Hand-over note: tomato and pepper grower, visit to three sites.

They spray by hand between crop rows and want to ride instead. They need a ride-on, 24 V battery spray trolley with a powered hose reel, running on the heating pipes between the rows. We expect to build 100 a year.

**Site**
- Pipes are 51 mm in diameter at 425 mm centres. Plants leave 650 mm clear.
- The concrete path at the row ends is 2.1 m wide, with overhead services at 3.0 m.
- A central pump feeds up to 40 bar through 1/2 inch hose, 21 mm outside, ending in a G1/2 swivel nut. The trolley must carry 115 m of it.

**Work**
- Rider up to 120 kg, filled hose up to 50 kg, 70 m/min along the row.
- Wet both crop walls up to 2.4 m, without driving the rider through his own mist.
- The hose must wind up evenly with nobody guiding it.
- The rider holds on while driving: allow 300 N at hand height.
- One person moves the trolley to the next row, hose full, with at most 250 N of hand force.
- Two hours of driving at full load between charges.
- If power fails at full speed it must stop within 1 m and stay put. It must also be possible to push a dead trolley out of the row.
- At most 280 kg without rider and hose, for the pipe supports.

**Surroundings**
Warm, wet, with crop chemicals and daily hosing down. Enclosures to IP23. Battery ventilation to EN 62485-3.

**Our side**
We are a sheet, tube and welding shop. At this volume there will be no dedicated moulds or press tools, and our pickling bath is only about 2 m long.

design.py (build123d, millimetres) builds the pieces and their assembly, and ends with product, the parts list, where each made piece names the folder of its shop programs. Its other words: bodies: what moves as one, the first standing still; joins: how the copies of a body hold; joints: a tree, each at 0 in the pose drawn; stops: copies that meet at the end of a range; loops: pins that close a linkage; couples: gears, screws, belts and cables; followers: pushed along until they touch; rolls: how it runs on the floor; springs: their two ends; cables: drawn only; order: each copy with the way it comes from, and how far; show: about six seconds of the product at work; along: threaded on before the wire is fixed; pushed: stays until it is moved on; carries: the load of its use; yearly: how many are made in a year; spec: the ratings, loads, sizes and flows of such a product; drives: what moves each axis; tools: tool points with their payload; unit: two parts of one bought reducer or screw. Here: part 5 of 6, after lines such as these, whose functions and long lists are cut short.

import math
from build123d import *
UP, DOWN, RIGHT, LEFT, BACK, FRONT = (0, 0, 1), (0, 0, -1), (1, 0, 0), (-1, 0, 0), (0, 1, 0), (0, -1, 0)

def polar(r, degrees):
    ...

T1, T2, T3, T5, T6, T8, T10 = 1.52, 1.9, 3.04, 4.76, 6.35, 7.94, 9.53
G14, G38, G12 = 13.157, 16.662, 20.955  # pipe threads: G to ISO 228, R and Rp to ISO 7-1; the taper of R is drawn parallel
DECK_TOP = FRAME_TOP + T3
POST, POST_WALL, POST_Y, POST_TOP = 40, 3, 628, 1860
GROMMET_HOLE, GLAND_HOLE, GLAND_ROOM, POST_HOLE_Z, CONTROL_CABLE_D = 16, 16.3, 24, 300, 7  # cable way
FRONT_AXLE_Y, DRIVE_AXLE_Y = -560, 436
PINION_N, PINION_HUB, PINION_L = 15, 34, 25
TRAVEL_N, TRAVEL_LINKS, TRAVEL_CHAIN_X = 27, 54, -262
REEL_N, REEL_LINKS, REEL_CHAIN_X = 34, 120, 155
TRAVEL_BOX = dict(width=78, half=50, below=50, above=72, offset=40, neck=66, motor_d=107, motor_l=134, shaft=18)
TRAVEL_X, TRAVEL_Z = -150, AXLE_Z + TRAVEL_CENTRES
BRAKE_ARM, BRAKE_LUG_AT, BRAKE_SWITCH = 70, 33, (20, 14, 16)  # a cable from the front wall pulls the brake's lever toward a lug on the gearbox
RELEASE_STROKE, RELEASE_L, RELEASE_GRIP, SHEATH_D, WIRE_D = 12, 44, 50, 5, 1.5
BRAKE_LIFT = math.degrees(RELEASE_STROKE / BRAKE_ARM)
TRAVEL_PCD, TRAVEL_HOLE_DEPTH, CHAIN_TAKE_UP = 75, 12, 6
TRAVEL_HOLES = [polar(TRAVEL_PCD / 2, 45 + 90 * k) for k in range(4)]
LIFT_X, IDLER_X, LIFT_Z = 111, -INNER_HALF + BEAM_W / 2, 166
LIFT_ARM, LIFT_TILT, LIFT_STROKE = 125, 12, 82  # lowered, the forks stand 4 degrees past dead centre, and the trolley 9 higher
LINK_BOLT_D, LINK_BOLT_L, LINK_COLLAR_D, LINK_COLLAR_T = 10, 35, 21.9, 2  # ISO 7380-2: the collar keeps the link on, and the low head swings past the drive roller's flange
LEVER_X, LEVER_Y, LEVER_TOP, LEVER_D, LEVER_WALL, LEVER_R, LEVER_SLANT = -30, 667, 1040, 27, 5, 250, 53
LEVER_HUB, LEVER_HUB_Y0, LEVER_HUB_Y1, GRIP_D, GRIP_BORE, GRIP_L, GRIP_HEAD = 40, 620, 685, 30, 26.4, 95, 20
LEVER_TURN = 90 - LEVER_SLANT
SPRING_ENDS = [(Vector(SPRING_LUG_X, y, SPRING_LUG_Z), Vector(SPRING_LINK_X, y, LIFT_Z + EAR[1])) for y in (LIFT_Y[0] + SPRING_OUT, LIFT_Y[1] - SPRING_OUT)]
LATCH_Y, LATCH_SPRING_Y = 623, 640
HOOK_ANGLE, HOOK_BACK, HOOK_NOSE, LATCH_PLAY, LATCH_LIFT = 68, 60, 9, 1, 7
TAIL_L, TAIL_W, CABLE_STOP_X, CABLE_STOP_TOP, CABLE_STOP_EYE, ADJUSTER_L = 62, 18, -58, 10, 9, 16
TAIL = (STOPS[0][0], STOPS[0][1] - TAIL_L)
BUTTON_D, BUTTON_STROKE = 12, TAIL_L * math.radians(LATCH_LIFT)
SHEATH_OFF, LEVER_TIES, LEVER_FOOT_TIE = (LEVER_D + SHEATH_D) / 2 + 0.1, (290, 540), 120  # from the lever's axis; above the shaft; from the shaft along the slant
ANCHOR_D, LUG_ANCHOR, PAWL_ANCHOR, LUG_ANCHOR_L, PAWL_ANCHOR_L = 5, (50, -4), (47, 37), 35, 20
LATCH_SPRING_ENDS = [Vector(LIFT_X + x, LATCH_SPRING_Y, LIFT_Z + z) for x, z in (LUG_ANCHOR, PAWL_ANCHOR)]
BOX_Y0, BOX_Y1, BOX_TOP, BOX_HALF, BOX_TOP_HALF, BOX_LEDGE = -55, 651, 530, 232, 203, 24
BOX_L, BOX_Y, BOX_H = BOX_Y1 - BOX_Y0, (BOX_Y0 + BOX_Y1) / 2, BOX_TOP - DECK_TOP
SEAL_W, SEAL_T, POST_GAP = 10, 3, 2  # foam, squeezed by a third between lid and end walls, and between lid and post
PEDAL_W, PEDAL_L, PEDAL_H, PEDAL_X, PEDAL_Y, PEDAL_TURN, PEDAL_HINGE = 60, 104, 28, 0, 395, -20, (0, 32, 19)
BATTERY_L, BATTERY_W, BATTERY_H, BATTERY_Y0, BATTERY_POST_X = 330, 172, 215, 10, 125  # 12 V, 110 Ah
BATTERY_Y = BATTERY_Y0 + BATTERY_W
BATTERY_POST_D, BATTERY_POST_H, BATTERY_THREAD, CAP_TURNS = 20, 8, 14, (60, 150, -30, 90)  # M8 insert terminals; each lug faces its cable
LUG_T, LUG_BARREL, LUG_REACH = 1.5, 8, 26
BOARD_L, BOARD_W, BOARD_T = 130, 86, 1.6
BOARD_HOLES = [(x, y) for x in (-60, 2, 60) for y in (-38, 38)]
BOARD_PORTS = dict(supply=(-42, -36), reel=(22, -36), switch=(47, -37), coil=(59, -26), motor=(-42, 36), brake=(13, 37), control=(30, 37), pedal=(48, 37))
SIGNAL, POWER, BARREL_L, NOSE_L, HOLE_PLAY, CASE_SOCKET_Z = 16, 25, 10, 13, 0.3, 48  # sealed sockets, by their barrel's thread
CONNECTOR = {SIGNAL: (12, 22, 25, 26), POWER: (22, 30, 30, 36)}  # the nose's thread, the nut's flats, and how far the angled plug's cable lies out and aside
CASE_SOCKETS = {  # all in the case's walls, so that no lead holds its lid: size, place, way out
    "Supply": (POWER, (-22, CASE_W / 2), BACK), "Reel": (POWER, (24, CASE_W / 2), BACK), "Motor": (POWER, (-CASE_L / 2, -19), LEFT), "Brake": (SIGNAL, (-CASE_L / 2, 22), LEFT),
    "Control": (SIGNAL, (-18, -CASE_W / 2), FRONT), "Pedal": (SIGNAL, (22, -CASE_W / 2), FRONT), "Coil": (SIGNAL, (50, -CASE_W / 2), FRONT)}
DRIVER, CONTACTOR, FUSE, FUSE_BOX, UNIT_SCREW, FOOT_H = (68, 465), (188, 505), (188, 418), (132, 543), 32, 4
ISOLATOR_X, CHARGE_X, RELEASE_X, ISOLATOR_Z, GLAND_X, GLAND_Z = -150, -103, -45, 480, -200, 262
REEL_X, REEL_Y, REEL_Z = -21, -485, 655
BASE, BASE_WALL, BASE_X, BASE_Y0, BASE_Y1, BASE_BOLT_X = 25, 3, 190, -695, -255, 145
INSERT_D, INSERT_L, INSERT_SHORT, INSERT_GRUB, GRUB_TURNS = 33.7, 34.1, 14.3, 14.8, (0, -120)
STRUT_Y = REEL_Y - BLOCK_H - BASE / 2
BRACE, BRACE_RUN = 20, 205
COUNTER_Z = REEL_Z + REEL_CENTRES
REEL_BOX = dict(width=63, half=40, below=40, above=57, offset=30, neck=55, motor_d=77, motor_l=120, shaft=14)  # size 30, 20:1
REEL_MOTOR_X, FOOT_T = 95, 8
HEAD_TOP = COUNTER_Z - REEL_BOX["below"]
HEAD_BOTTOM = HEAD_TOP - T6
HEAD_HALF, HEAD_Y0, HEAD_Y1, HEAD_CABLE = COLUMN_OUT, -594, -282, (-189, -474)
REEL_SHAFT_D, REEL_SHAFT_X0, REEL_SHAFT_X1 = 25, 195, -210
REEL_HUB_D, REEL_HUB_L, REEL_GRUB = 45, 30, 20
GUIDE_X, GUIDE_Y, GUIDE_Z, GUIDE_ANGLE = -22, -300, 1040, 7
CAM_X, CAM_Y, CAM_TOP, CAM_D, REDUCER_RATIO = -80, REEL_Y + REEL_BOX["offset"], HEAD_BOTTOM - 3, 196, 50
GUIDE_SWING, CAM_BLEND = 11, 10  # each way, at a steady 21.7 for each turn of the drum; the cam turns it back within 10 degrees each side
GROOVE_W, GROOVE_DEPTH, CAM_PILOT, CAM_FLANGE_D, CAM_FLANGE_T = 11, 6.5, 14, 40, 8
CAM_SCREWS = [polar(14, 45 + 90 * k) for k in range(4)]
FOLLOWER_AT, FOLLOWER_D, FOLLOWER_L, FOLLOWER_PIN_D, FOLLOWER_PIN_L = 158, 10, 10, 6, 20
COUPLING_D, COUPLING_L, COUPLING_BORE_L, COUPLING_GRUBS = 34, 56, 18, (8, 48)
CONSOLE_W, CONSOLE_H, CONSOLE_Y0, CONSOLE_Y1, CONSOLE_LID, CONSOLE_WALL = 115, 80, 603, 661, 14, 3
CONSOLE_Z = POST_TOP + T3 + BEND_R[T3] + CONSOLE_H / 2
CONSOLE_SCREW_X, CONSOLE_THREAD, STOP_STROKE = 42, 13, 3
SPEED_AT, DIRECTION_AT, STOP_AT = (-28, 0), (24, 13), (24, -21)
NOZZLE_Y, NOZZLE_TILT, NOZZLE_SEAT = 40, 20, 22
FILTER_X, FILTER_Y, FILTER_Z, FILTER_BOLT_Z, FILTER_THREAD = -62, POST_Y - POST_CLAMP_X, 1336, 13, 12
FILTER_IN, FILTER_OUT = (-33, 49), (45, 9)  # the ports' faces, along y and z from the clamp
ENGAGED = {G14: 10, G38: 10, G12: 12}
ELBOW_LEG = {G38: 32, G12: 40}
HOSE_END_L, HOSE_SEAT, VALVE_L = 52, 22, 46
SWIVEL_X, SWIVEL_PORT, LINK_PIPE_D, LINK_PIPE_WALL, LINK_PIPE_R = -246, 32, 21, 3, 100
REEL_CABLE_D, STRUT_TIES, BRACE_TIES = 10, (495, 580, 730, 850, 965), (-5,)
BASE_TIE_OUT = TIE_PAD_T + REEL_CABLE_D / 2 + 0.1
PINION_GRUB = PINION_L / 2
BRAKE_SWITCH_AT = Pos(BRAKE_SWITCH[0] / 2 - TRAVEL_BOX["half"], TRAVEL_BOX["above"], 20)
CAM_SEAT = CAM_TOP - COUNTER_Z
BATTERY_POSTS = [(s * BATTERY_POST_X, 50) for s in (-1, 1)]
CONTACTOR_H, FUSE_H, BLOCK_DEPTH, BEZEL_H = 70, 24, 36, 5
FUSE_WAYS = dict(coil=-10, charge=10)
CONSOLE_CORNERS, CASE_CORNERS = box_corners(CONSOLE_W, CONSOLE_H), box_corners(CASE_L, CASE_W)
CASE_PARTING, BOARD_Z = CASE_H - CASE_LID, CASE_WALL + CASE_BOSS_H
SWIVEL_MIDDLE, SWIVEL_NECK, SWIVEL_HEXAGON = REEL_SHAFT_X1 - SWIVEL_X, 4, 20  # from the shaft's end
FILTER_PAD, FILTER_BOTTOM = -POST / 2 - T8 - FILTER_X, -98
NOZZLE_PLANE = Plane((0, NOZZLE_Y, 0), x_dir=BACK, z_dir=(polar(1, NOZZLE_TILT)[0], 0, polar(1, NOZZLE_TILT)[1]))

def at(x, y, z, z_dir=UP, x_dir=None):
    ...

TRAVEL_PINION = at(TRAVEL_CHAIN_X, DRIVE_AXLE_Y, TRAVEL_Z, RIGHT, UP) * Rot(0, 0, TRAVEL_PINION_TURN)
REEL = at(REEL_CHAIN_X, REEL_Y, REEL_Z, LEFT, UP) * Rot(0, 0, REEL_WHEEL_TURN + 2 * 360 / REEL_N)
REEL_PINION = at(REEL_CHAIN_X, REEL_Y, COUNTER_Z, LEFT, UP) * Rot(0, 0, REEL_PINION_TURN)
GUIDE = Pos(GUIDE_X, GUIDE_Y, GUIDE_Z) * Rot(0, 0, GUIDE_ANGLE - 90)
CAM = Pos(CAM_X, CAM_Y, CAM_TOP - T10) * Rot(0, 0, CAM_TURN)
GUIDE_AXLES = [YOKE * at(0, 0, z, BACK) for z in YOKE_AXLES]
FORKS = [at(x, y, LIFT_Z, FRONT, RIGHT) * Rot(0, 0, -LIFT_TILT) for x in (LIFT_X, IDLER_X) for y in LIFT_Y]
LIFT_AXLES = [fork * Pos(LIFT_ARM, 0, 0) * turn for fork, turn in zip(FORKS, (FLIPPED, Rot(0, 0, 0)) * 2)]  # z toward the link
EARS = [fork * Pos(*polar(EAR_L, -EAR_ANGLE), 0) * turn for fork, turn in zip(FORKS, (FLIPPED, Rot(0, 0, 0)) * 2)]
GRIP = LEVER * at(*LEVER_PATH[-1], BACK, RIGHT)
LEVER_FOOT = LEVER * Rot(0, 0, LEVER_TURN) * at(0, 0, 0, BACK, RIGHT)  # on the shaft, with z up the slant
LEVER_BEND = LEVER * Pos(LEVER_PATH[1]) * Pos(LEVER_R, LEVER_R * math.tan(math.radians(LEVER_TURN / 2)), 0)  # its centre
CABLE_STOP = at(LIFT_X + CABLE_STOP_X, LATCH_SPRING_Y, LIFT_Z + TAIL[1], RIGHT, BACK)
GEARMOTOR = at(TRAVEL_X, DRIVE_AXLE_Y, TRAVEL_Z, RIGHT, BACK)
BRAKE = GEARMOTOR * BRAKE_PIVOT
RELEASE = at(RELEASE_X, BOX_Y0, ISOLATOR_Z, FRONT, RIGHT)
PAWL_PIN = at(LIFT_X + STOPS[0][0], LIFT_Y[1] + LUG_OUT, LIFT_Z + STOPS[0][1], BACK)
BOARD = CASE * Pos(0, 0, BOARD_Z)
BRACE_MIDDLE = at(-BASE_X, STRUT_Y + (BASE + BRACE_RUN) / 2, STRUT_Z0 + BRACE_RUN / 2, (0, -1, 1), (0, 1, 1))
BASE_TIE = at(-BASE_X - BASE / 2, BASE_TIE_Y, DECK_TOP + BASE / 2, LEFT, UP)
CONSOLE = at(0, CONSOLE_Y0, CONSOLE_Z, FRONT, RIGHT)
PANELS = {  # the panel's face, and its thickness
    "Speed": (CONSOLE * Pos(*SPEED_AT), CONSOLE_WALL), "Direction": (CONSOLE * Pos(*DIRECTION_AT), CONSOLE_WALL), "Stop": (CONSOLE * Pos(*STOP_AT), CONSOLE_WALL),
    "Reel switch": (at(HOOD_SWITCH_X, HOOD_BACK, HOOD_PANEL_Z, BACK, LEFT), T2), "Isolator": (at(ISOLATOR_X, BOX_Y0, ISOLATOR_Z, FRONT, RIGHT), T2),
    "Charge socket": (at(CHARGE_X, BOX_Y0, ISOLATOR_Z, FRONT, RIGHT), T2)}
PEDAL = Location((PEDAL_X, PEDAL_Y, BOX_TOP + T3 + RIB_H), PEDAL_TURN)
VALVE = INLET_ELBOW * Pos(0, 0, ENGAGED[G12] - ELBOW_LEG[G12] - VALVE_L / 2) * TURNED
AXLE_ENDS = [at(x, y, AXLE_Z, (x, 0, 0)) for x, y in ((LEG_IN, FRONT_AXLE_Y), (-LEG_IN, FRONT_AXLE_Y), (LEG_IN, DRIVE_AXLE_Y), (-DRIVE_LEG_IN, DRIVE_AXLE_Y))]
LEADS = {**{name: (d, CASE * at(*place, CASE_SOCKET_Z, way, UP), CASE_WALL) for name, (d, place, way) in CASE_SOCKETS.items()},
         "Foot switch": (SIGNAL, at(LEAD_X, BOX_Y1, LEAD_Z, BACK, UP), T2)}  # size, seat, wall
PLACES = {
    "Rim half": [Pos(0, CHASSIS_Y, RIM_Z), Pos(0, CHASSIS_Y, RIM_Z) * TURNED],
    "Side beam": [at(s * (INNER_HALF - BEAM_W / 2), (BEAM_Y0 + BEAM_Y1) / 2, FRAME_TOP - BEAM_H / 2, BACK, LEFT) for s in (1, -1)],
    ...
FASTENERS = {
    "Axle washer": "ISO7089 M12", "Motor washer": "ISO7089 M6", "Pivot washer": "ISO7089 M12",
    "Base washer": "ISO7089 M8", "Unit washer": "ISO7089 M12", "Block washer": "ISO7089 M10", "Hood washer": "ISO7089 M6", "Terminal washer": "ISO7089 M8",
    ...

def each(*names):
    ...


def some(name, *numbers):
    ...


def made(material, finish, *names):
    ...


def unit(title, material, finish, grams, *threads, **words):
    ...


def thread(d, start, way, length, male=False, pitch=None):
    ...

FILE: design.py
def panel_unit(name, title, d, block, finish="black plastic", knob="black plastic"):
    return {f"{name} head": unit(title, "PA6", finish, 15, thread(d, (0, 0, 0), DOWN, 12, True, 1.5)),
            f"{name} knob": unit(title, "PA6", knob, 10),
            f"{name} block": unit(block, "PA6", "grey plastic", 45, thread(d, (0, 0, 0), UP, 13, pitch=1.5))}


def joint(name, on, place, axis=UP, kind="hinge", **words):
    """About or along an axis of a place; the body that moves has the joint's name."""
    return {"name": name, "type": kind, "on": on, "moves": name, "at": list(place.position), "axis": list((place * Pos(axis)).position - place.position), **words}


def joined(kind, hub, *others):
    return [[hub, other, kind] for other in others]


def in_each(kind, pieces, hosts):
    """The pieces are shared out evenly over the hosts, in their order."""
    return [[piece, hosts[k * len(hosts) // len(pieces)], kind] for k, piece in enumerate(pieces)]


def put(name, way, travel, *numbers):
    return [{"put": [copy], "from": list(way), "travel": travel} for copy in some(name, *numbers)]


def fit(name, travel, *numbers, along=UP, together=(), by=None):
    """Each copy comes along its own axis, after a move sideways if by gives one."""
    steps = []
    for k in numbers or range(1, len(PLACES[name]) + 1):
        place = PLACES[name][k - 1]
        way = (place * Pos(along)).position - place.position
        steps.append({"put": [f"{piece}-{k}" for piece in (name, *together)], **({"path": [list(way * travel), list(by)]} if by else {"from": list(way), "travel": travel})})
    return steps


def first(*copies):
    return [{"put": list(copies)}]


def laid(name, how):
    return [{"put": [copy], "in_place": how} for copy in each(name)]


def group(name, way, travel, *steps):
    """Built aside and brought from way; without a travel, way is a path of several moves."""
    return [{"group": name, "steps": [step for some_steps in steps for step in some_steps]},
            {"put": ["@" + name], **({"from": list(way), "travel": travel} if travel else {"path": [list(move) for move in way]})}]


def switch_steps(name, by=None):
    return fit(f"{name} head", 20, together=[f"{name} knob"]) + fit(f"{name} block", 30 if by else 14, by=by)


def with_nuts(name, k, nut, numbers, way, travel):
    """A sheet that comes with its clinch nuts pressed in."""
    return group(f"{name.lower()} {k} with nuts", way, travel, first(f"{name}-{k}"), fit(nut, 5, *numbers))


def fork_steps(k):
    return group(f"fork {k}", DOWN, 90, first(f"Fork sleeve-{k}"), fit("Fork cheek", 12, 2 * k - 1), fit("Fork cheek", 12, 2 * k, along=DOWN),
                 fit("Fork pivot", 55, k - 2) if k > 2 else [],
                 group(f"wheel {k}", RIGHT, 80, first(f"Lift wheel-{k}"), fit("Wheel sleeve", 40, k)), fit("Wheel bolt", 65, k), fit("Wheel nut", 18, k))


def roller_steps(name, tread, hubs, flanges, axle_copy, right, left, extra=()):
    return group(name, DOWN, 160, first(tread), *[[{"put": [copy], "from": list(way), "travel": 40}] for pair in (hubs, flanges) for copy, way in zip(pair, (RIGHT, LEFT))],
                 fit("Bearing outer ring", 20, left, together=["Bearing inner ring"]), put(axle_copy, RIGHT, 540), fit("Bearing outer ring", 25, right, together=["Bearing inner ring"]),
                 fit("Axle spacer", 10, right, left), *extra)


def cable(d, finish, *points):
    """Points as (place, direction) on the frame, or (place, direction, body)."""
    return {"d": d, "finish": finish, "through": [[body[0] if body else "frame", list(place), list(Vector(way).normalized())] for place, way, *body in points]}


def bowden(start, sheathed, end):
    """A wire from one moving piece to another, and the sheath that carries it between them."""
    return [cable(WIRE_D, "stainless steel", start, *sheathed, end), cable(SHEATH_D, "black plastic", *sheathed)]


def to_plug(name, side=0):
    """Straight down into an angled plug."""
    d, place, _ = LEADS[name]
    out, aside = CONNECTOR[d][2:]
    return [((place * Pos(aside + lead_in, side, out)).position, DOWN) for lead_in in (15, 0)]


def socket_back(name, side=0, up=0):
    """Where a lead leaves a socket inside its wall, and which way."""
    place = LEADS[name][1]
    return (place * Pos(up, side, -BARREL_L)).position, -Plane(place).z_dir


def pigtail(d, finish, name, port, over, along=0, side=0, up=0):
    """From a socket, in an arch so high over the board, and down into a plug on it."""
    x, y = BOARD_PORTS[port]
    (start, way), end = socket_back(name, side, up), (BOARD * Pos(x + along, y, BOARD_T + 12)).position
    run = Vector(end.X - start.X, end.Y - start.Y)
    return cable(d, finish, (start, way), (end - run * 0.4 + (0, 0, over - 12), run), (end, DOWN))


def down_lever(place, z=0):
    """The sheath's way beside the lever."""
    return (place * Pos(-SHEATH_OFF, 0, z)).position, -Plane(place).z_dir, "lift"


def lead_unit(name, title):
    d = LEADS[name][0]
    nose, grams = CONNECTOR[d][0], 12 if d == SIGNAL else 40
    return {f"{name} socket": unit(f"panel socket IP67 M{d} x 1.5 with leads, {title}", "PA6", "black plastic", grams, thread(d, (0, 0, 0), DOWN, BARREL_L, True, 1.5), thread(nose, (0, 0, NOSE_L), DOWN, NOSE_L - 3, True, 1)),
            f"{name} plug": unit(f"angled cable plug IP67 with threaded ring M{nose} x 1, {title}", "PA6", "black plastic", 1.5 * grams, thread(nose, (0, 0, 4), UP, NOSE_L - 4, pitch=1))}


def battery_post(k):
    """Where a cable leaves a lug, and which way."""
    lug = PLACES["Cable lug"][k]
    return (lug * Pos(LUG_REACH - 1, 0, LUG_BARREL / 2)).position, Plane(lug).x_dir


def along_brace(z):
    return (BRACE_MIDDLE * Pos(0, (BRACE + REEL_CABLE_D) / 2 + 0.1, z)).position, Plane(BRACE_MIDDLE).z_dir


def stud(name, x, y=0):
    return (PLACES[name][0] * Pos(x, y, (CONTACTOR_H if name == "Contactor" else FUSE_H) + 12)).position


def fuse_way(name, side):
    return stud("Fuse box", FUSE_WAYS[name], 8 * side)


def block_end(name, x=0):
    return (PLACES[f"{name} block"][0] * Pos(x, 0, BLOCK_DEPTH)).position


S235, STAINLESS, BLACK, ORANGE, ZINC = "mild steel S235", "stainless steel 304", "#17191d paint", "#e8650f paint", "zinc steel"
A2 = {"material": "stainless steel A2", "finish": "stainless steel"}  # for the socket screws, which stand in the spray
TRAVEL_MOTOR = "worm gear motor 24 V 370 W, 3000 rpm, 7.5:1, size 40, face mounted, keyed shaft 18, with spring-applied brake 2 N m, 24 V 20 W, release lever with cable lug and switch 1 NC"
RELEASE_PULL, BUTTON_GRIP = "twist-lock T-handle pull, M16 x 1.5, stroke 12, with Bowden cable 5 x 700", "lever grip for tube 27 with sprung thumb button, stroke 8, and Bowden cable 5 x 1030"
REEL_MOTOR = "worm gear motor 24 V 150 W, 3000 rpm, 20:1, size 30, foot mounted, two keyed shafts 14, with torque limiter 3 to 12 N m in the output, set to 7"
REDUCER = "worm gearbox reducer size 30, 50:1, keyed input shaft 14, output flange 40"
DRIVER_CASE = "die-cast aluminium enclosure IP66, 160 x 100 x 80, with feet and gasket, supplied drilled"
FLANGE_UNIT, PILLOW_BLOCK = "oval flanged bearing unit UCFL205, shaft 25", "pillow block bearing unit UCP205, shaft 25"
SWIVEL, BALL_VALVE = "elbow swivel joint R1/2 in, Rp1/2 out, stainless, FKM seal, 100 bar", "ball valve, G1/2 male with cone seat and Rp1/2 female, lever, 64 bar"
LINE_FILTER, PRESSURE_GAUGE = "brass line filter 50 bar, Rp1/2 in, Rp3/8 out, Rp1/4 drain", "back-entry pressure gauge 63, 0 to 60 bar, R1/4"
FOOT_SWITCH, ENCLOSURE = "foot switch, momentary, 5 A, IP65, 60 x 104", "ABS enclosure IP65, 115 x 80 x 58, supplied drilled"
RING_THREADS = [thread(6, (*polar(INSERT_D / 2, turn), INSERT_GRUB), polar(-1, turn), (INSERT_D - REEL_SHAFT_D) / 2) for turn in GRUB_TURNS]
CHASSIS_BARS = each("Cross member", "Reel bearer", "Deck bearer")
FORK_PARTS = [[f"Fork sleeve-{k}", f"Fork cheek-{2 * k - 1}", f"Fork cheek-{2 * k}", *[f"{name}-{k}" for name in (
    "Wheel sleeve", "Wheel bolt", "Wheel nut", "Link bush", "Link bolt", "Link nut")]] for k in (1, 2, 3, 4)]
MOTOR_TERMINAL = Vector(TRAVEL_X, DRIVE_AXLE_Y + TRAVEL_BOX["neck"] + TRAVEL_BOX["motor_l"] - 35, TRAVEL_Z + TRAVEL_BOX["offset"] + TRAVEL_BOX["motor_d"] / 2 + 10)
BRAKE_TERMINAL = (GEARMOTOR * BRAKE_SWITCH_AT * Pos(0, BRAKE_SWITCH[1] / 2, BRAKE_SWITCH[2] / 2)).position
REEL_TERMINAL = Vector(REEL_MOTOR_X, REEL_Y + REEL_BOX["neck"] + REEL_BOX["motor_l"] - 35, COUNTER_Z + REEL_BOX["offset"] + REEL_BOX["motor_d"] / 2 + 4)
COIL = Vector(CONTACTOR[0] - 22, CONTACTOR[1], DECK_TOP + 45)
SHEATH_END = Vector(0, POST_Y, CONSOLE_Z - CONSOLE_H / 2 + 9)
CABLE_X = -BASE_X - (BASE + REEL_CABLE_D) / 2 - 0.1

product = {
    "name": "Pipe-rail spray trolley with powered hose reel",
    "yearly": 100,
    "pieces": {
        **made(S235, BLACK, "Rim half", "Side beam", "Cross member", "Reel bearer", "Deck bearer", "Axle bearer", "Front tie", "Front leg", "Rear leg", "Drive leg", "Floor",
               "Motor bearer", "Gusset", "Thread bush", "Cover flap", "Motor plate",
               "Shaft lug", "Pivot lug", "Stop pin", "Cable stop", "Foot tab", "Post", "Console bracket", "Drive tread", "Drive flange", "Rear hub", "Drive hub",
               "Base side", "Base strut side", "Base cross", "Column", "Column foot", "Column cover", "Head plate", "Strut", "Brace", "Strut foot", "Strut cap", "Hood stay",
               "Hood wrap", "Hood end", "Track lug", "Yoke half"),
        **made("structural steel S355", BLACK, "Lever", "Lever hub", "Slotted bar", "Guide tube", "Crush sleeve", "Pawl pin", "Ratchet", "Pawl"),
        **made("structural steel S355", ZINC, "Fork sleeve", "Heart cam"),
        **made(S235, ORANGE, "Box side", "Box drive side", "Box front", "Box rear", "Drum core", "Drum hub", "Drum hoop"),
        **made("steel DC01", ORANGE, "Drum flange"),
        **made(S235, "#8b8778 zinc", "Front tread", "Front flange", "Front hub"),
        **made(S235, ZINC, "Fork cheek", "Lift link", "Battery tray", "Battery strap", "Post clamp", "Post saddle", "Boom clamp", "Boom saddle",
               "Boom stay", "Boom riser", "Boom foot", "Filter clamp"),
        **made("steel C45", ZINC, "Front axle", "Drive axle"),
        **made("alloy steel 42CrMo4", ZINC, "Lift shaft"),  # bought quenched and tempered
        **made("stainless steel 303", "stainless steel", "Axle spacer", "Wheel sleeve", "Roller sleeve", "Track spacer"),
        **made("brass C360", "brass", "Fork pivot", "Link bush", "Pivot bush"),

        **made(STAINLESS, ORANGE, "Reel shaft"),
        **made(STAINLESS, "stainless steel", "Outlet pipe", "Outlet nipple", "Outlet stay", "Boom", "Boom cap", "Boom socket", "Inlet socket", "Link pipe", "Lift spring", "Latch spring"),
        **made("aluminium 5052-H32", "aluminium", "Deck", "Lid", "Lid lug"),
        **made("aluminium 5052-H32", BLACK, "Type plate"),
        **made("aluminium 6063-T6", "aluminium", "Lid bar"),
        **made("acetal (POM)", "#eee8d2 plastic", "Guide roller"),
        **made("PA12", "black plastic", "Chain guard"),
        **made("FR4", "green", "Driver board"),
        **{name: {"bought": size, **(A2 if size.startswith(("ISO4762", "ISO7380")) else {})} for name, size in FASTENERS.items()},
        **{name: {"bought": "BEARING 6204"} for name in ("Bearing outer ring", "Bearing inner ring")},
        **{name: {"bought": "BEARING 608"} for name in ("Track roller outer ring", "Track roller inner ring")},
        "Follower pin": {"bought": f"ISO2338 {FOLLOWER_PIN_D}x{FOLLOWER_PIN_L}"},
        "Follower": unit("sintered bronze bush 6 x 10 x 10", "bronze", "bronze", 4),
        **{name: unit(f"grooved pin with neck DIN 1469, {ANCHOR_D} x {length}", "stainless steel", "stainless steel", grams)
           for name, length, grams in (("Lug anchor", LUG_ANCHOR_L, 5), ("Pawl anchor", PAWL_ANCHOR_L, 3))},
        "Gland": unit("cable gland M16 x 1.5, cable 5 to 10 mm, nylon, IP68", "PA6", "black plastic", 8, thread(16, (0, 0, 0), DOWN, 8, True, 1.5)),
        **{name: unit(f"locknut M{d} x 1.5, nylon", "PA6", "black plastic", 2, thread(d, (0, 0, 0), UP, 5, pitch=1.5))
           for name, d in (("Gland nut", SIGNAL), ("Signal socket nut", SIGNAL), ("Power socket nut", POWER))},
        **lead_unit("Supply", "2 poles, 50 A, key A"), **lead_unit("Motor", "2 poles, 50 A, key B"), **lead_unit("Reel", "2 poles 25 A and 3 poles 5 A"),
        **lead_unit("Brake", "4 poles, 4 A"), **lead_unit("Control", "8 poles, 2 A"), **lead_unit("Coil", "2 poles, 4 A, key B"),
        **lead_unit("Pedal", "3 poles, 4 A, key C"), **lead_unit("Foot switch", "3 poles, 4 A, key C"),
        "Release body": unit(RELEASE_PULL, "stainless steel", "stainless steel", 70, thread(SIGNAL, (0, 0, 0), DOWN, BARREL_L, True, 1.5)),
        "Release handle": unit(RELEASE_PULL, "PA6", "red plastic", 25),
        "Release nut": unit("locknut M16 x 1.5, nickel-plated brass", "brass", "nickel", 8, thread(SIGNAL, (0, 0, 0), UP, 5, pitch=1.5)),
        "Cable adjuster": unit("Bowden cable adjuster M6 with lock nut", "stainless steel", "stainless steel", 7, thread(6, (0, 0, 0), DOWN, 10, True)),
        "Post grommet": unit("push-in cable grommet, hole 16, wall 3, bore 8", "rubber EPDM", "black rubber", 2),
        "Head grommet": unit("push-in cable grommet, hole 16, wall 6.4, bore 11", "rubber EPDM", "black rubber", 2),
        "Beam plug": unit("finned tube plug 40 x 25, wall 2", "LDPE", "black plastic", 4, flexible=True),
        "Base plug": unit("finned tube plug 25 x 25, wall 3", "LDPE", "black plastic", 2, flexible=True),
        **{name: unit("large washer ISO 7093 M8 x 24", "steel", ZINC, 6) for name in ("Guide washer", "Pawl washer")},
        "Link bolt": unit(f"button head screw with collar ISO 7380-2 M{LINK_BOLT_D} x {LINK_BOLT_L}, 10.9", "steel", ZINC, 30, thread(LINK_BOLT_D, (0, 0, 0), DOWN, LINK_BOLT_L, True)),
        "Cross pin": unit("slotted spring pin ISO 8752 10 x 40, heavy duty", "spring steel", "blackened steel", 15),
        "Reel key": unit("parallel key DIN 6885 A 8 x 7 x 32", "steel C45", "steel", 13),
        **{name: unit("cable tie 4.8 x 200", "PA6", "white plastic", 1, flexible=True) for name in ("Strut tie", "Brace tie")},
        **{name: unit("cable tie 4.8 x 200, black", "PA6", "black plastic", 1, flexible=True) for name in ("Boom tie", "Lever tie")},
        "Base tie": unit("cable tie 4.8 x 100 on a self-adhesive pad 13 x 13", "PA6", "white plastic", 1),
        "Push label": unit("self-adhesive aluminium label 60 x 30 x 0.5, printed: push only below this label", "aluminium", "#f2c200 paint", 2),
        "Shaft bush": unit("flanged plain bush 25 x 28 x 11, flange 35, plastic", "PA6", "grey plastic", 3),
        "Lift wheel": unit("solid nylon wheel 100 x 30, plain bore 16, 175 kg", "PA6", "#efe9d6 plastic", 190),
        "Lever grip": unit(BUTTON_GRIP, "rubber EPDM", "black rubber", 45),
        "Latch button": unit(BUTTON_GRIP, "PA6", "black plastic", 2),
        "Flange unit": unit(FLANGE_UNIT, "cast iron", "black paint", 535),
        "Flange unit ring": unit(FLANGE_UNIT, "bearing steel 100Cr6", "bright steel", 86, *RING_THREADS),
        "Pillow block": unit(PILLOW_BLOCK, "cast iron", "black paint", 715),
        "Pillow block ring": unit(PILLOW_BLOCK, "bearing steel 100Cr6", "bright steel", 86, *RING_THREADS),
        "Travel chain": unit(f"roller chain 06B-1, simplex, {TRAVEL_LINKS} pitches", "steel", "grey steel", 210),
        "Reel chain": unit(f"roller chain 06B-1, simplex, {REEL_LINKS} pitches", "steel", "grey steel", 460),
        "Travel sprocket": unit("plate sprocket 06B-1, 27 teeth, bore 52, 4 holes on 63", "steel C45", "steel", 110),
        "Travel pinion": unit("sprocket 06B-1, 15 teeth, bore 18, keyway 6", "steel C45", "steel", 150, thread(6, (PINION_HUB / 2, 0, PINION_GRUB), LEFT, 5.2)),
        "Reel pinion": unit("sprocket 06B-1, 15 teeth, bore 14, keyway 5", "steel C45", "steel", 170, thread(6, (PINION_HUB / 2, 0, PINION_GRUB), LEFT, 7.7)),
        "Reel sprocket": unit(f"sprocket 06B-1, {REEL_N} teeth, bore 25, keyway 8", "steel C45", "steel", 560, thread(6, (REEL_HUB_D / 2, 0, REEL_GRUB), LEFT, 6.7)),
        "Guide coupling": unit("Oldham coupling with slip clutch, set to 0.3 N m, 34 x 56, bores 14, keyways 5", "aluminium", "aluminium", 130,
                               *[thread(5, (COUPLING_D / 2, 0, z), LEFT, 7.7) for z in COUPLING_GRUBS]),
        "Travel gearmotor": unit(TRAVEL_MOTOR, "aluminium", "#4a5f7a paint", 7100, *[thread(6, (y, z, TRAVEL_BOX["width"] / 2), DOWN, TRAVEL_HOLE_DEPTH) for y, z in TRAVEL_HOLES]),
        "Travel motor shaft": unit(TRAVEL_MOTOR, "steel", "steel", 310),
        "Brake lever": unit(TRAVEL_MOTOR, "steel", ZINC, 65),
        "Reel gearmotor": unit(REEL_MOTOR, "aluminium", "#4a5f7a paint", 3200),
        "Reel motor shaft": unit(REEL_MOTOR, "steel", "steel", 220),
        "Reducer": unit(REDUCER, "aluminium", "#4a5f7a paint", 900),
        "Reducer worm": unit(REDUCER, "steel", "steel", 270),
        "Reducer output": unit(REDUCER, "steel", "bronze", 300, *[thread(4, (x, y, CAM_SEAT), UP, CAM_FLANGE_T) for x, y in CAM_SCREWS]),
        "Battery": unit("sealed lead-acid gel traction battery 12 V 110 Ah, M8 terminals", "PP", "grey plastic", 33000,
                        *[thread(8, (x, y, BATTERY_H + BATTERY_POST_H), DOWN, BATTERY_THREAD) for x, y in BATTERY_POSTS]),
        "Cable lug": unit("crimp ring lug M8, tinned, 10 mm2", "copper", "tin", 6),
        **{name: unit(f"self-adhesive closed-cell foam strip {width} x {SEAL_T}", "foam", "black rubber", 1) for name, width in (("Front lid seal", SEAL_W), ("Rear lid seal", SEAL_W), ("Post seal", 5))},
        "Driver case": unit(DRIVER_CASE, "aluminium", "grey paint", 440, *[thread(4, (x, y, CASE_PARTING), DOWN, CONSOLE_THREAD) for x, y in CASE_CORNERS],
                            *[thread(3, (x, y, BOARD_Z), DOWN, BOARD_Z - 1.5) for x, y in BOARD_HOLES]),
        "Driver lid": unit(DRIVER_CASE, "aluminium", "grey paint", 200),
        "Heat pad": unit("insulating thermal gap pad 44 x 26 x 4.5, 3 W/mK, self-adhesive", "silicone", "grey rubber", 15),
        "Battery pad": unit("self-adhesive foam strip 20 x 6, 160 long", "foam", "black rubber", 3),
        "Terminal cap": unit("battery terminal boot for an M8 terminal of 20", "rubber EPDM", "black rubber", 4),
        "Contactor": unit("sealed main contactor IP67 with terminal boots, 24 V coil, 80 A", "PA6", "black plastic", 260),
        "Fuse holder": unit("sealed fuse holder IP67 with strip fuse 40 A", "PA6", "red plastic", 60),
        "Fuse box": unit("sealed blade fuse box IP67, 2 separate ways, with fuses 3 A and 15 A", "PA6", "black plastic", 50),
        **panel_unit("Speed", "panel potentiometer 22 mm, 10k, IP65", 22, "potentiometer element 10k with screw terminals"),
        **panel_unit("Direction", "panel selector switch 22 mm, 3 positions, maintained", 22, "contact block 2 NO, 24 V 6 A"),
        **panel_unit("Stop", "latching stop button 16 mm", 16, "contact block 1 NC, 24 V 3 A"),
        **panel_unit("Reel switch", "rotary cam switch head 1-0-2, plate 48 x 48", 22, "cam switch block 16 A, 1-0-2", finish="light grey plastic"),
        **panel_unit("Isolator", "battery isolator head 0-1, plate 48 x 48", 22, "isolator switch block 63 A, 24 V, with terminal shroud", knob="#7a1d14 plastic"),
        **panel_unit("Charge socket", "charge socket 22 mm with dust cap", 22, "socket insert 2 poles, 24 V 16 A, with terminal shroud"),
        "Console case": unit(ENCLOSURE, "ABS", "#d9d6c8 plastic", 90, *[thread(4, (x, y, -CONSOLE_LID), DOWN, CONSOLE_THREAD) for x, y in CONSOLE_CORNERS]),
        "Console lid": unit(ENCLOSURE, "ABS", "#e4e3dc plastic", 45),
        "Pedal base": unit(FOOT_SWITCH, "ABS", "black plastic", 76),
        "Pedal treadle": unit(FOOT_SWITCH, "ABS", "dark grey plastic", 25),
        "Swivel rotor": unit(SWIVEL, "stainless steel", "stainless steel", 105, thread(G12, (0, 0, SWIVEL_NECK), DOWN, SWIVEL_NECK + ENGAGED[G12], True)),
        "Swivel body": unit(SWIVEL, "stainless steel", "stainless steel", 260, thread(G12, (SWIVEL_PORT, 0, SWIVEL_MIDDLE), LEFT, ENGAGED[G12])),
        **{name: unit(f"crimped hose end {size}, 100 bar", "stainless steel", "stainless steel", grams, thread(d, (0, 0, 0), UP, ENGAGED[d])) for name, size, d, grams in (
            ("Feed hose socket", "Rp1/2, fixed", G12, 75), ("Feed hose end", "G1/2, swivel nut and 60 degree cone", G12, 75), ("Boom hose end", "G3/8, swivel nut and 60 degree cone", G38, 55))},
        **{name: unit(f"male elbow {size}, 100 bar", "stainless steel", "stainless steel", grams, *[thread(d, Vector(way) * ELBOW_LEG[d], Vector(way) * -1, ENGAGED[d], True) for way in (RIGHT, DOWN)])
           for name, size, d, grams in (("Inlet elbow", "R1/2 and R1/2", G12, 130), ("Boom elbow", "R3/8 and G3/8 with cone seat", G38, 70))},
        "Feed hose": unit("reinforced spray hose 1/2 inch, 80 bar", "rubber NBR", "#4a2228 rubber", 330),
        "Boom hose": unit("reinforced spray hose 3/8 inch, 80 bar, bend radius 60", "rubber NBR", "black rubber", 230),
        "Valve body": unit(BALL_VALVE, "brass", "nickel", 190, thread(G12, (0, 0, VALVE_L / 2), DOWN, ENGAGED[G12]), thread(G12, (0, 0, -VALVE_L / 2), DOWN, ENGAGED[G12], True)),
        "Valve lever": unit(BALL_VALVE, "steel", "#b5635c paint", 70),
        "Filter body": unit(LINE_FILTER, "brass", "brass", 1500, thread(G12, (0, *FILTER_IN), BACK, ENGAGED[G12]), thread(G38, (0, *FILTER_OUT), FRONT, ENGAGED[G38]),
                            thread(G14, (0, 0, FILTER_BOTTOM), UP, 12), *[thread(6, (FILTER_PAD, 0, s * FILTER_BOLT_Z), LEFT, FILTER_THREAD) for s in (-1, 1)]),
        "Drain cock": unit("drain cock R1/4 with wing handle, 50 bar", "brass", "#b8402c paint", 70, thread(G14, (0, 0, 0), UP, ENGAGED[G14], True)),
        "Gauge case": unit(PRESSURE_GAUGE, "stainless steel", "stainless steel", 190, thread(G14, (0, 0, 0), DOWN, ENGAGED[G14], True)),
        "Gauge dial": unit(PRESSURE_GAUGE, "aluminium", "white paint", 7),
        "Gauge needle": unit(PRESSURE_GAUGE, "aluminium", "black paint", 1),
        "Nozzle holder": unit("flip-over nozzle holder R1/4 with drip stop, 40 bar", "brass", "#7d5a30 brass", 190, thread(G14, (0, 0, 0), FRONT, ENGAGED[G14], True),
                              thread(G38, NOZZLE_PLANE.offset(NOZZLE_SEAT).origin, NOZZLE_PLANE.z_dir, 8, True)),
        "Nozzle": unit("spray nozzle with ceramic tip, gasket and cap nut G3/8, 1.2 l/min at 15 bar, 40 bar at most", "brass", "#94703c brass", 28, thread(G38, (0, 0, 0), UP, 8)),
    },
    "bodies": {
        "frame": ["Rim half-1"],
        "front roller": each("Front tread", "Front flange", "Front hub") + some("Bearing outer ring", 1, 2),
        "travel": each("Drive tread", "Drive flange", "Rear hub", "Drive hub", "Travel sprocket", "Sprocket screw") + some("Bearing outer ring", 3, 4),
        "travel motor": each("Travel motor shaft", "Travel pinion", "Travel set screw"),
        "lift": each("Lift shaft", "Cross pin", "Lever hub", "Ratchet", "Lever", "Lever grip", "Lever tie") + FORK_PARTS[0] + FORK_PARTS[1],
        "latch": each("Pawl", "Pawl anchor"),
        "latch button": each("Latch button"),
        "brake release": each("Release handle"),
        "brake lever": each("Brake lever"),
        "front fork": FORK_PARTS[2],
        "rear fork": FORK_PARTS[3],
        "front link": ["Lift link-1", "Link post-1", "Spring nut-3"],
        "rear link": ["Lift link-2", "Link post-2", "Spring nut-4"],
        **{f"lift wheel {k}": [f"Lift wheel-{k}"] for k in (1, 2, 3, 4)},
        "reel": each("Drum flange", "Drum hoop", "Drum hub", "Drum core", "Reel shaft", "Outlet pipe", "Outlet nipple", "Outlet stay", "Reel key", "Reel sprocket",
                     "Sprocket set screw", "Flange unit ring", "Pillow block ring", "Ring set screw", "Swivel rotor"),
        # The torque limiter lies ahead of this shaft, so drum and guide stay in step when it slips; the coupling slips only if the guide is blocked (7.5 N m at the cam)
        "reel motor": each("Reel motor shaft", "Reel pinion", "Pinion set screw", "Guide coupling", "Coupling set screw", "Reducer worm"),
        "cam": each("Reducer output", "Heart cam", "Cam screw"),
        "guide": each("Slotted bar", "Guide tube", "Track lug", "Track roller inner ring", "Track spacer", "Track bolt", "Track nut", "Yoke half",
                      "Roller sleeve", "Roller bolt", "Roller nut", "Follower pin", "Follower"),
        "track roller": each("Track roller outer ring"),
        "upper roller": ["Guide roller-1"],
        "lower roller": ["Guide roller-2"],
        "valve": ["Valve lever-1"],
        "pedal": ["Pedal treadle-1"],
        **{name.lower(): [f"{name} knob-1"] for name in ("Speed", "Direction", "Stop", "Reel switch", "Isolator")},
    },
    "joins": [
        # MIG welds of the chassis
        *joined("weld", "Rim half-1", "Rim half-2", *each("Side beam", "Rear leg", "Drive leg", "Foot tab")),
        *joined("weld", "Rim half-2", *each("Side beam", "Axle bearer", "Front tie", "Front leg")),
        *joined("weld", "Side beam-1", *CHASSIS_BARS, "Rear leg-1", "Floor-1"),
        *joined("weld", "Side beam-2", *CHASSIS_BARS, "Drive leg-1", "Floor-1"),
        *joined("weld", "Axle bearer-1", *each("Front leg")),
        *joined("weld", "Reel bearer-1", *some("Shaft lug", 1, 2), *some("Pivot lug", 1, 2)),
        *joined("weld", "Cross member-3", *some("Shaft lug", 3, 4), *some("Pivot lug", 3, 4), "Post-1", "Motor plate-1"),
        *[[pin, f"Shaft lug-{lug}", "weld"] for pin, lugs in zip(each("Stop pin", "Pawl pin"), ((1, 2), (1, 2), (3, 4), (3, 4))) for lug in lugs],  # the lugs are lined up on a mandrel
        ["Cable stop-1", "Shaft lug-4", "weld"],
        *joined("weld", "Floor-1", *each("Cross member", "Deck bearer", "Motor bearer", "Post", "Gusset")),
        *joined("weld", "Motor plate-1", "Cross member-2", *some("Gusset", 5, 6)), *joined("weld", "Motor bearer-1", *some("Cross member", 2, 3)),
        *joined("weld", "Post-1", "Console bracket-1", *some("Gusset", 1, 2)), ["Gusset-3", "Gusset-1", "weld"], ["Gusset-4", "Gusset-2", "weld"],
        *in_each("weld", each("Thread bush"), each("Front tie", "Reel bearer", "Base strut side")),  # at both ends, dressed flush, then tapped
        # MIG welds of rollers, forks, box, reel frame, hood, guide arm and boom brackets
        *[[a, b, "weld"] for tread, flanges, hubs in (("Front tread-1", each("Front flange"), each("Front hub")), ("Drive tread-1", each("Drive flange"), each("Rear hub", "Drive hub")))
          for flange, hub in zip(flanges, hubs) for a, b in ((flange, tread), (flange, hub))],
        *[join for parts in FORK_PARTS for join in joined("weld", *parts[:3])],
        *joined("weld", "Lever hub-1", "Lever-1", "Ratchet-1"),
        *[[side, end, "weld"] for side in each("Box side", "Box drive side") for end in each("Box front", "Box rear")],
        *[[side, cross, "weld"] for side in each("Base side", "Base strut side") for cross in each("Base cross")],
        *in_each("weld", each("Crush sleeve"), each("Base cross", "Strut")),
        *joined("weld", "Column-1", "Base side-1", "Column foot-1", "Head plate-1"),
        *joined("weld", "Strut-1", "Strut foot-1", "Strut cap-1", "Brace-1"), ["Brace-1", "Strut foot-1", "weld"],
        *joined("weld", "Hood wrap-1", *each("Hood end")),
        *joined("weld", "Guide tube-1", "Slotted bar-1", "Track lug-1", *each("Yoke half")), [*each("Yoke half"), "weld"],
        *joined("weld", "Boom stay-1", "Post saddle-1", "Boom saddle-1"),
        *joined("weld", "Boom riser-1", "Boom foot-1", "Boom saddle-2"),
        # TIG welds of lid, drum and boom
        *joined("weld", "Lid-1", *each("Lid bar", "Lid lug")),
        *joined("weld", "Reel shaft-1", *each("Outlet pipe", "Drum hub")),
        *joined("weld", "Outlet nipple-1", "Outlet pipe-1", "Outlet stay-1"), *joined("weld", "Outlet stay-1", *each("Drum flange")),
        *[join for k in (1, 2) for join in joined("weld", f"Drum flange-{k}", f"Drum hub-{k}", f"Drum hoop-{k}", "Drum core-1")],
        *joined("weld", "Boom-1", *each("Boom cap", "Boom socket", "Inlet socket")),
        # Pressed, stuck, snapped and crimped
        *in_each("press", each("Bearing outer ring"), each("Front hub", "Rear hub", "Drive hub")),
        *in_each("press", each("Cross pin"), ("Fork sleeve-1", "Fork sleeve-2", "Lever hub-1")),
        *in_each("press", each("Shaft bush"), each("Shaft lug")), ["Lug anchor-1", "Shaft lug-4", "press"], *joined("press", "Pawl-1", *each("Pawl anchor")),
        *in_each("press", each("Beam plug", "Base plug"), each("Side beam", "Base side", "Base strut side")),
        *in_each("press", each("Terminal cap"), each("Battery")),
        *[join for nut, sheets in (("Floor nut", ["Floor"]), ("Small floor nut", ["Floor"]), ("Lid nut", ["Box drive side", "Box side"]), ("Lug nut", ["Lid lug"]), ("Guard nut", ["Box drive side"]),
                                   ("Console nut", ["Console bracket"]), ("Cover nut", ["Column"]), ("Flap nut", ["Column cover"]), ("Plate nut", ["Hood wrap"]))
          for join in in_each("press", each(nut), each(*sheets))],
        *joined("press", "Hood stay-1", *each("Hood nut")),
        ["Follower pin-1", "Slotted bar-1", "press"], ["Lever grip-1", "Lever-1", "press"], ["Gauge needle-1", "Gauge dial-1", "press"], ["Gauge dial-1", "Gauge case-1", "crimp"],
        *in_each("glue", each("Battery pad"), each("Battery tray", "Battery strap")),
        *joined("glue", "Lid-1", *each("Front lid seal", "Rear lid seal")), ["Post seal-1", "Post-1", "glue"], *joined("glue", "Post-1", *each("Push label")), ["Heat pad-1", "Driver case-1", "glue"], ["Base tie-1", "Base strut side-1", "glue"],
        *in_each("snap", each("Post grommet", "Head grommet"), each("Post", "Head plate")),
        *joined("crimp", "Feed hose-1", *each("Feed hose socket", "Feed hose end")),
        *joined("crimp", "Boom hose-1", *each("Boom hose end")),
        *joined("tie", "Strut-1", *each("Strut tie")), *joined("tie", "Brace-1", *each("Brace tie")),
        *joined("tie", "Boom-1", *each("Boom tie")), *joined("tie", "Lever-1", *each("Lever tie")),
        ["Pedal base-1", "Lid-1", "rests"],
        # Taper threads R go into parallel ports Rp with anaerobic sealant, which also holds the aim of holders, elbows, valve and link pipe, and locks the swivel.
        # Swivel nuts seal on their cones.
        # The set screws and the screws of sprocket, cam, axles, fork pivots, pawl and gearboxes are set in threadlocker.
    ],
    "joints": [
        joint("front roller", "frame", AXLE_ENDS[1]),
        joint("travel", "frame", AXLE_ENDS[3]),
        joint("travel motor", "frame", TRAVEL_PINION, DOWN),
        joint("reel", "frame", REEL),
        joint("reel motor", "frame", REEL_PINION),
        joint("cam", "frame", CAM),
        joint("guide", "frame", GUIDE, range=[-GUIDE_SWING - GUIDE_ANGLE, GUIDE_SWING - GUIDE_ANGLE]),
        joint("track roller", "guide", PLACES["Track roller outer ring"][0]),
        joint("upper roller", "guide", GUIDE_AXLES[0]),
        joint("lower roller", "guide", GUIDE_AXLES[1]),
        joint("lift", "frame", FORKS[0], DOWN, range=[0, LIFT_STROKE], holds_by=each("Pawl", "Ratchet")),
        joint("latch", "frame", PAWL_PIN, range=[0, LATCH_LIFT]),
        joint("latch button", "lift", GRIP, DOWN, "slide", range=[0, BUTTON_STROKE]),
        joint("brake release", "frame", RELEASE, UP, "slide", range=[0, RELEASE_STROKE], holds_by=each("Release handle", "Release body")),
        joint("brake lever", "frame", BRAKE, DOWN, range=[0, BRAKE_LIFT]),
        joint("front fork", "frame", FORKS[2], DOWN),
        joint("rear fork", "frame", FORKS[3], DOWN),
        joint("front link", "lift", EARS[0]),
        joint("rear link", "lift", EARS[1]),
        *[joint(f"lift wheel {k + 1}", on, LIFT_AXLES[k]) for k, on in enumerate(("lift", "lift", "front fork", "rear fork"))],
        joint("valve", "frame", VALVE, RIGHT, range=[0, 90], holds_by=each("Valve lever", "Valve body")),
        joint("pedal", "frame", PEDAL * Pos(PEDAL_HINGE), RIGHT, range=[0, 4.4], holds_by=each("Pedal treadle", "Pedal base")),
        joint("stop", "frame", PANELS["Stop"][0], DOWN, "slide", range=[0, STOP_STROKE], holds_by=each("Stop knob", "Stop head")),
        *[joint(name.lower(), "frame", PANELS[name][0], DOWN, range=turn, holds_by=each(f"{name} knob", f"{name} head"))
          for name, turn in (("Speed", [0, 270]), ("Direction", [-45, 45]), ("Reel switch", [-60, 60]), ("Isolator", [0, 90]))],
    ],
    "stops": [{"joint": "lift", "at": 0, "between": ["Fork cheek-1", "Stop pin-1"]}, {"joint": "lift", "at": LIFT_STROKE, "between": ["Fork cheek-1", "Stop pin-2"]},
              *[{"joint": "stop", "at": end, "between": each("Stop knob", "Stop head")} for end in (0, STOP_STROKE)],
              *[{"joint": "brake release", "at": end, "between": each("Release handle", "Release body")} for end in (0, RELEASE_STROKE)],
              *[{"joint": "latch button", "at": end, "between": each("Latch button", "Lever grip")} for end in (0, BUTTON_STROKE)]],
    "loops": [
        {"between": ["front link", "front fork"], "at": list(EARS[2].position), "axis": list(BACK)},
        {"between": ["rear link", "rear fork"], "at": list(EARS[3].position), "axis": list(BACK)},
    ],
    "followers": [{"joint": "guide", "between": ["Follower-1", "Heart cam-1"], "pushed": True}, {"joint": "latch", "between": ["Pawl-1", "Ratchet-1"], "toward": -1}],
    "couples": [
        {"follows": "travel motor", "drive": "travel", "between": ["Travel pinion-1", "Travel sprocket-1"], "belt": "Travel chain-1"},
        {"follows": "reel motor", "drive": "reel", "between": ["Reel pinion-1", "Reel sprocket-1"], "belt": "Reel chain-1"},
        {"follows": "cam", "drive": "reel motor", "ratio": 1 / REDUCER_RATIO, "between": ["Reducer output-1", "Reducer worm-1"], "unit": True},
        {"follows": "brake lever", "drive": "brake release", "ratio": BRAKE_LIFT / RELEASE_STROKE, "cable": True},
        {"follows": "latch button", "drive": "latch", "ratio": BUTTON_STROKE / LATCH_LIFT, "cable": True},
    ],
    "drives": [
        {"joint": "travel", "by": each("Travel gearmotor", "Travel motor shaft"), "rated": 13.5, "peak": 27, "speed": 1330, "brake": True},  # 70 m/min on the pipes; the brake gives 27 N m here
        # The motor's rated 8 A give 16 N m here, where the limiter slips. The driver holds 7 A while it winds, so the drum follows the trolley with 40 to 65 N on the hose
        {"joint": "reel", "by": each("Reel gearmotor", "Reel motor shaft"), "rated": 14, "peak": 16, "speed": 397},
    ],
    "tools": [{"on": "Lid-1", "at": [0, BOX_Y, BOX_TOP + T3], "payload_kg": 120}, {"on": "Drum core-1", "at": [REEL_X, REEL_Y, REEL_Z], "payload_kg": 50}],
    "rolls": {"along": list(BACK), "wheels": [["front roller", *each("Front flange")], ["travel", *each("Drive flange")]], "driven_by": "travel"},
    "springs": [*[{"copy": copy, "from": ["frame", list(lug)], "to": [link, list(post)]} for copy, link, (lug, post) in zip(each("Lift spring"), ("front link", "rear link"), SPRING_ENDS)],
                {"copy": "Latch spring-1", "from": ["frame", list(LATCH_SPRING_ENDS[0])], "to": ["latch", list(LATCH_SPRING_ENDS[1])]}],
    "carries": [{"on": ["Lid-1"], "newtons": 1200}, {"on": ["Drum core-1"], "newtons": 500}],
    # Supply: two batteries in series give 24 V through the 40 A fuse and the isolator to the contactor and the driver (6 mm2): 29 A rated, 57 A for a second.
    # The charge socket has a 15 A fuse behind the main one. On the driver, a 2 A fuse feeds the brake, 12 V for the gates, and 5 V for the controls.
    # Stop: the button's contact lies in the contactor's coil circuit (3 A fuse), so it cuts both drives; on the driver it also cuts the brake's coil, and the brake closes.
    # Release: the switch at the brake's lever lies in series with the stop button, so nothing drives while the brake is freed by hand (2 more cores in the brake's lead).
    # Every lead is plugged into a socket of its own key in the driver's wall, the pedal's by way of a socket in the box's rear wall; no lead passes through a lid.
    # Each input has 10k in series, 100 nF and a clamp on the driver.
    # Travel: 24 V, 20 A (40 A peak) from the driver's first bridge (6 mm2). Brake: 24 V, 0.8 A, only while the motor is driven. Inputs: speed knob, direction switch, pedal.
    # Reel: 24 V, 8 A (16 A peak) from the second bridge behind a 15 A fuse, over the deck and up the strut (2 x 2.5 mm2, and 3 cores that go on to the reel switch).
    "cables": [
        cable(6, "black rubber", battery_post(1), ((0, BATTERY_Y + 50, 474), (-1, 0.8, 0)), (battery_post(2)[0], -battery_post(2)[1])),
        cable(6, "red rubber", battery_post(3), ((150, 385, 445), (1, 0.6, -1)), (stud("Fuse holder", -14) + (0, 0, 90), DOWN), (stud("Fuse holder", -14), DOWN)),
        cable(6, "red rubber", (stud("Fuse holder", 14), UP), ((206, 400, 330), FRONT), ((190, 340, 330), FRONT), ((190, 60, 330), FRONT), ((140, -20, 400), (-1, 0, 0.3)),
              ((-20, -6, 462), (-1, 0.2, 0.2)), ((-112, 10, 472), LEFT), (block_end("Isolator", 10), FRONT)),
        cable(6, "red rubber", (block_end("Isolator", -10), BACK), ((-172, 90, 486), BACK), ((-172, 330, 486), BACK), ((20, 510, 450), (1, 0.3, -0.2)), (stud("Contactor", 14), DOWN)),
        cable(6, "red rubber", (stud("Contactor", -14), UP), ((125, 512, 385), (-1, 0.4, 0)), *to_plug("Supply", 3.2)),
        cable(6, "black rubber", battery_post(0), ((-80, 250, 484), (0.3, 1, 0)), ((-45, 350, 480), (0.4, 1, -0.2)), ((22, 500, 410), (0.4, 1, -0.8)), *to_plug("Supply", -3.2)),
        cable(4, "red rubber", (block_end("Charge socket", 6), BACK), ((-45, 90, 484), BACK), ((30, 340, 484), (0.2, 1, 0)), ((122, 500, 465), (0.3, 1, -0.6)), (fuse_way("charge", -1), DOWN)),
        cable(4, "red rubber", (fuse_way("charge", 1), UP), ((157, 530, 325), (0.2, -1, 0.2)), ((162, 465, 330), (0.3, -1, 0)), (stud("Fuse holder", 14, 4), DOWN)),
        cable(4, "black rubber", (block_end("Charge socket", -6), BACK), ((-80, 150, 480), BACK), ((-92, 196, 472), LEFT), (battery_post(0)[0] + (0, 0, 2), -battery_post(0)[1])),
        cable(2, "red rubber", (stud("Contactor", 14, 3), UP), ((155, 545, 355), (-1, 0.5, 0)), (fuse_way("coil", 1), DOWN)),
        cable(2, "red rubber", (fuse_way("coil", -1), UP), ((138, 528, 296), (1, -0.5, 0)), (COIL + (0, 10, 0), RIGHT)),
        cable(5, "black rubber", (COIL - (0, 10, 0), (-1, -0.4, 0.4)), ((153, 476, 302), (-0.1, -0.8, 1)), ((140, 425, 358), (-0.5, -1, 0)), *to_plug("Coil")),
        *[cable(6, f"{colour} rubber", (MOTOR_TERMINAL + (0, 8 * s, 0), UP), ((-92 + 5 * s, 535 + 5 * s, 405), (0.7, -1, 0)), *to_plug("Motor", -3.2 * s)) for colour, s in (("red", 1), ("blue", -1))],
        cable(6, "black rubber", (BRAKE_TERMINAL, RIGHT), ((-85, 435, 352), (0.3, 1, 0.2)), ((-58, 480, 355), (1, 0.7, -0.3)), *to_plug("Brake")),
        cable(CONTROL_CABLE_D, "grey rubber", (SHEATH_END, DOWN), ((0, POST_Y, POST_TOP - 30), DOWN), ((0, POST_Y + 8, POST_HOLE_Z + 26), DOWN), ((0, POST_Y - 16, POST_HOLE_Z), FRONT),
              ((0, 580, POST_HOLE_Z), FRONT), ((10, 520, 345), (0.2, -1, 0.6)), ((38, 430, 365), (0.3, -1, 0)), *to_plug("Control")),
        *[cable(2, f"{colour} rubber", (SHEATH_END, UP), ((CONSOLE * Pos(x + side * half, y + 4, -32)).position, (-side, 0, 0)))
          for colour, (x, y), side, half in (("white", SPEED_AT, 1, 15), ("blue", DIRECTION_AT, -1, 15), ("red", STOP_AT, -1, 11))],
        cable(5, "black rubber", ((PEDAL * Pos(PEDAL_W / 2 - 3, PEDAL_L / 2 - 8, 10)).position, Plane(PEDAL).x_dir), ((93, 465, 543), (0.1, 1, 0.1)), ((69, 536, 570), (-0.7, 1, 0.4)),
              ((-22, 596, 597), (-1, 0.6, 0)), ((-72, 652, 567), (-0.4, 0.8, -1)), *to_plug("Foot switch")),
        cable(5, "black rubber", socket_back("Foot switch"), ((-40, 560, 465), (1, -0.8, -0.2)), ((68, 440, 405), (0.5, -1, -0.6)), *to_plug("Pedal")),
        cable(REEL_CABLE_D, "black rubber", (REEL_TERMINAL - (15, 0, 0), LEFT), ((-20, -365, 1150), (-1, -0.2, -0.4)), ((-125, -410, 1125), (-0.7, -1, 0)), ((-165, -466, 1115), (-1, -0.5, -0.4)),
              ((*HEAD_CABLE, HEAD_TOP + 8), DOWN), ((*HEAD_CABLE, HEAD_BOTTOM - 3), DOWN), ((CABLE_X + 3, STRUT_Y + 32, 1004), (-0.4, -1, -1)),
              ((CABLE_X, STRUT_Y, STRUT_TIES[-1] + 3), DOWN), ((CABLE_X, STRUT_Y, STRUT_TIES[0] - 3), DOWN), *[(point, -way) for point, way in map(along_brace, (100, -90))],
              ((BASE_TIE * Pos(0, 0, BASE_TIE_OUT)).position, BACK), ((CABLE_X - 2, -190, DECK_TOP + 9), BACK), ((GLAND_X, BOX_Y0 - 28, GLAND_Z), BACK), ((GLAND_X, 20, GLAND_Z), BACK),
              ((GLAND_X, 315, 375), (0, 1, 0.35)), ((-145, 385, 410), RIGHT), ((-20, 405, 402), (1, 0.5, -0.1)), ((62, 490, 388), (0.6, 1, -0.1)), *to_plug("Reel")),
        *[pigtail(5, f"{colour} rubber", name, name.lower(), over + 3 * s, 3.6 * s, 3.2 * s) for name, over in (("Supply", 44), ("Motor", 43)) for colour, s in (("red", 1), ("black", -1))],
        pigtail(6, "black rubber", "Reel", "reel", 44, up=-3), pigtail(4, "grey rubber", "Reel", "switch", 50, up=4),
        *[pigtail(3, "grey rubber", name, name.lower(), over) for name, over in (("Brake", 54), ("Control", 35), ("Pedal", 35), ("Coil", 37))],
        cable(5, "grey rubber", (REEL_TERMINAL + (0, 18, 0), BACK), ((50, -300, 1180), LEFT), ((-100, -325, 1120), (-1, -0.2, -0.3)), (block_end("Reel switch"), BACK)),

        *bowden(((RELEASE * Pos(0, 0, -BARREL_L - RELEASE_STROKE - 2)).position, BACK, "brake release"),
                [((RELEASE * Pos(0, 0, -RELEASE_L)).position, BACK), ((RELEASE_X, 80, 493), BACK), ((RELEASE_X, 330, 493), BACK), ((-68, 450, 485), (-0.4, 1, -0.3)), ((-120, 500, 425), (-0.6, 0, -1)),
                 ((BRAKE * Pos(BRAKE_LUG_AT + ADJUSTER_L, BRAKE_ARM, 0)).position, FRONT)], ((BRAKE * Pos(0, BRAKE_ARM, 0)).position, FRONT, "brake lever")),
        # Below the last tie the sheath hangs in a loop that gives the lever its swing
        *bowden(((GRIP * Pos(-SHEATH_OFF, 0, 1 - GRIP_L)).position, -Plane(GRIP).z_dir, "latch button"),
                [down_lever(GRIP, -GRIP_L), *[down_lever(LEVER_BEND * Rot(0, 0, turn) * at(-LEVER_R, 0, 0, BACK, RIGHT)) for turn in (0, LEVER_TURN)], down_lever(LEVER_FOOT, LEVER_FOOT_TIE),
                 ((34, 667, 218), (-0.15, -0.05, -1)), ((-18, 660, 182), (-1, -0.2, -0.15)), ((-76, 648, 148), (0, -0.2, -1)), ((-32, LATCH_SPRING_Y, LIFT_Z + TAIL[1]), RIGHT), ((CABLE_STOP * Pos(0, 0, -ADJUSTER_L)).position, RIGHT)],
                ((LIFT_X + TAIL[0], LATCH_SPRING_Y, LIFT_Z + TAIL[1]), RIGHT, "latch")),
    ],
    "order": [
        *first("Side beam-1"), *[step for name in ("Cross member", "Reel bearer", "Deck bearer") for step in put(name, LEFT, 20)], *put("Side beam", LEFT, 20, 2),
        *put("Shaft lug", DOWN, 30), *put("Pivot lug", DOWN, 30), *put("Stop pin", FRONT, 72), *fit("Pawl pin", 72), *put("Cable stop", BACK, 20), *put("Motor plate", UP, 55), *put("Motor bearer", UP, 30),
        *put("Rim half", UP, 40, 1), *group("front rim", UP, 40, first("Rim half-2"), put("Front tie", BACK, 680), put("Axle bearer", BACK, 570)), *fit("Thread bush", 30, 1, 2, 3, 4),
        *put("Front leg", DOWN, 20), *put("Rear leg", DOWN, 20), *put("Drive leg", LEFT, 30),
        *put("Foot tab", UP, 20), *group("floor", UP, 110, first("Floor-1"), fit("Floor nut", 5), fit("Small floor nut", 5)),
        *group("post", BACK, 44, first("Post-1"), with_nuts("Console bracket", 1, "Console nut", (), UP, 20)), *put("Gusset", UP, 20),
        *fit("Beam plug", 9.5), *fit("Post grommet", 6),
        *group("driver", UP, 20, first("Driver case-1"), put("Heat pad", UP, 65), put("Driver board", UP, 65), fit("Board screw", 65),
               *[fit(f"{name} socket", 12) for name in CASE_SOCKETS], fit("Power socket nut", 8, by=(0, 0, 40)), fit("Signal socket nut", 8, 1, 2, 3, 4, by=(0, 0, 40)),
               put("Driver lid", UP, 20), fit("Driver lid screw", 27)),
        *put("Contactor", UP, 20), *put("Fuse holder", UP, 20), *put("Fuse box", UP, 20), *fit("Unit screw", 12),
        *group("tray", UP, 20, first("Battery tray-1"), fit("Battery pad", 10, 1, 2, 3, 4)),
        *group("travel drive", UP, 60, first("Travel gearmotor-1", "Travel motor shaft-1", "Brake lever-1"), fit("Travel pinion", 30, along=DOWN), fit("Travel set screw", 8)),
        *fit("Motor washer", 5), *fit("Motor bolt", 17), *put("Deck", UP, 20), *fit("Deck screw", 18), *fit("Deck nut", 30),
        *group("box", [(0, 0, 1200), (0, 80, 0), (0, 0, 600)], None, first("Box side-1"), fit("Lid nut", 5, 2), put("Box front", FRONT, 40), put("Box rear", BACK, 40),
               group("drive side", LEFT, 30, first("Box drive side-1"), fit("Lid nut", 5, 1), fit("Guard nut", 5)),
               switch_steps("Isolator"), switch_steps("Charge socket"), fit("Gland", 12, 1), fit("Gland nut", 10, 1),
               fit("Release body", RELEASE_L + 2, together=["Release handle"]), fit("Release nut", RELEASE_L), fit("Foot switch socket", 12), fit("Signal socket nut", 10, 5)),
        *fit("Box screw", 12), *[step for name in CASE_SOCKETS for step in fit(f"{name} plug", 10)],
        *group("reel", UP, 40,
               first("Base side-1"), put("Base cross", LEFT, 20), put("Base strut side", LEFT, 20), fit("Crush sleeve", 30, 1, 2, 3, 4), fit("Thread bush", 30, 5, 6),
               with_nuts("Column", 1, "Cover nut", (), UP, 20), put("Column foot", LEFT, 60), put("Head plate", UP, 20), fit("Base plug", 14), fit("Head grommet", 11),
               group("flange unit", LEFT, 60, first("Flange unit-1", "Flange unit ring-1"), fit("Ring set screw", 20, 1, 2)), fit("Unit washer", 5), fit("Unit bolt", 42), fit("Unit nut", 18),
               group("reel drive", UP, 30, first("Reel gearmotor-1", "Reel motor shaft-1"), fit("Guide coupling", 20),
                     [{"put": each("Reducer", "Reducer worm", "Reducer output"), "from": list(LEFT), "travel": 30}], fit("Coupling set screw", 10),
                     fit("Reel pinion", 30, along=DOWN), fit("Pinion set screw", 10)), fit("Foot screw", 18),
               put("Heart cam", DOWN, 16), fit("Cam screw", 18),
               put("Pivot bush", DOWN, 10),
               group("guide", DOWN, 70, first("Slotted bar-1"), group("guide tube", Plane(GUIDE).x_dir, 40, first("Guide tube-1"), fit("Track lug", 100, along=DOWN), put("Yoke half", DOWN, 10)),
                     fit("Follower pin", 12), fit("Follower", 12)),
               fit("Guide washer", 5), fit("Guide bolt", 55), fit("Guide nut", 14),
               put("Track spacer", UP, 20), [{"put": each("Track roller outer ring", "Track roller inner ring"), "from": list(UP), "travel": 25}], fit("Track bolt", 37), fit("Track nut", 16),
               *[group(f"guide roller {k}", Plane(GUIDE).x_dir, 55, first(f"Guide roller-{k}"), fit("Roller sleeve", 70, k)) for k in (1, 2)], fit("Roller bolt", 92), fit("Roller nut", 17),
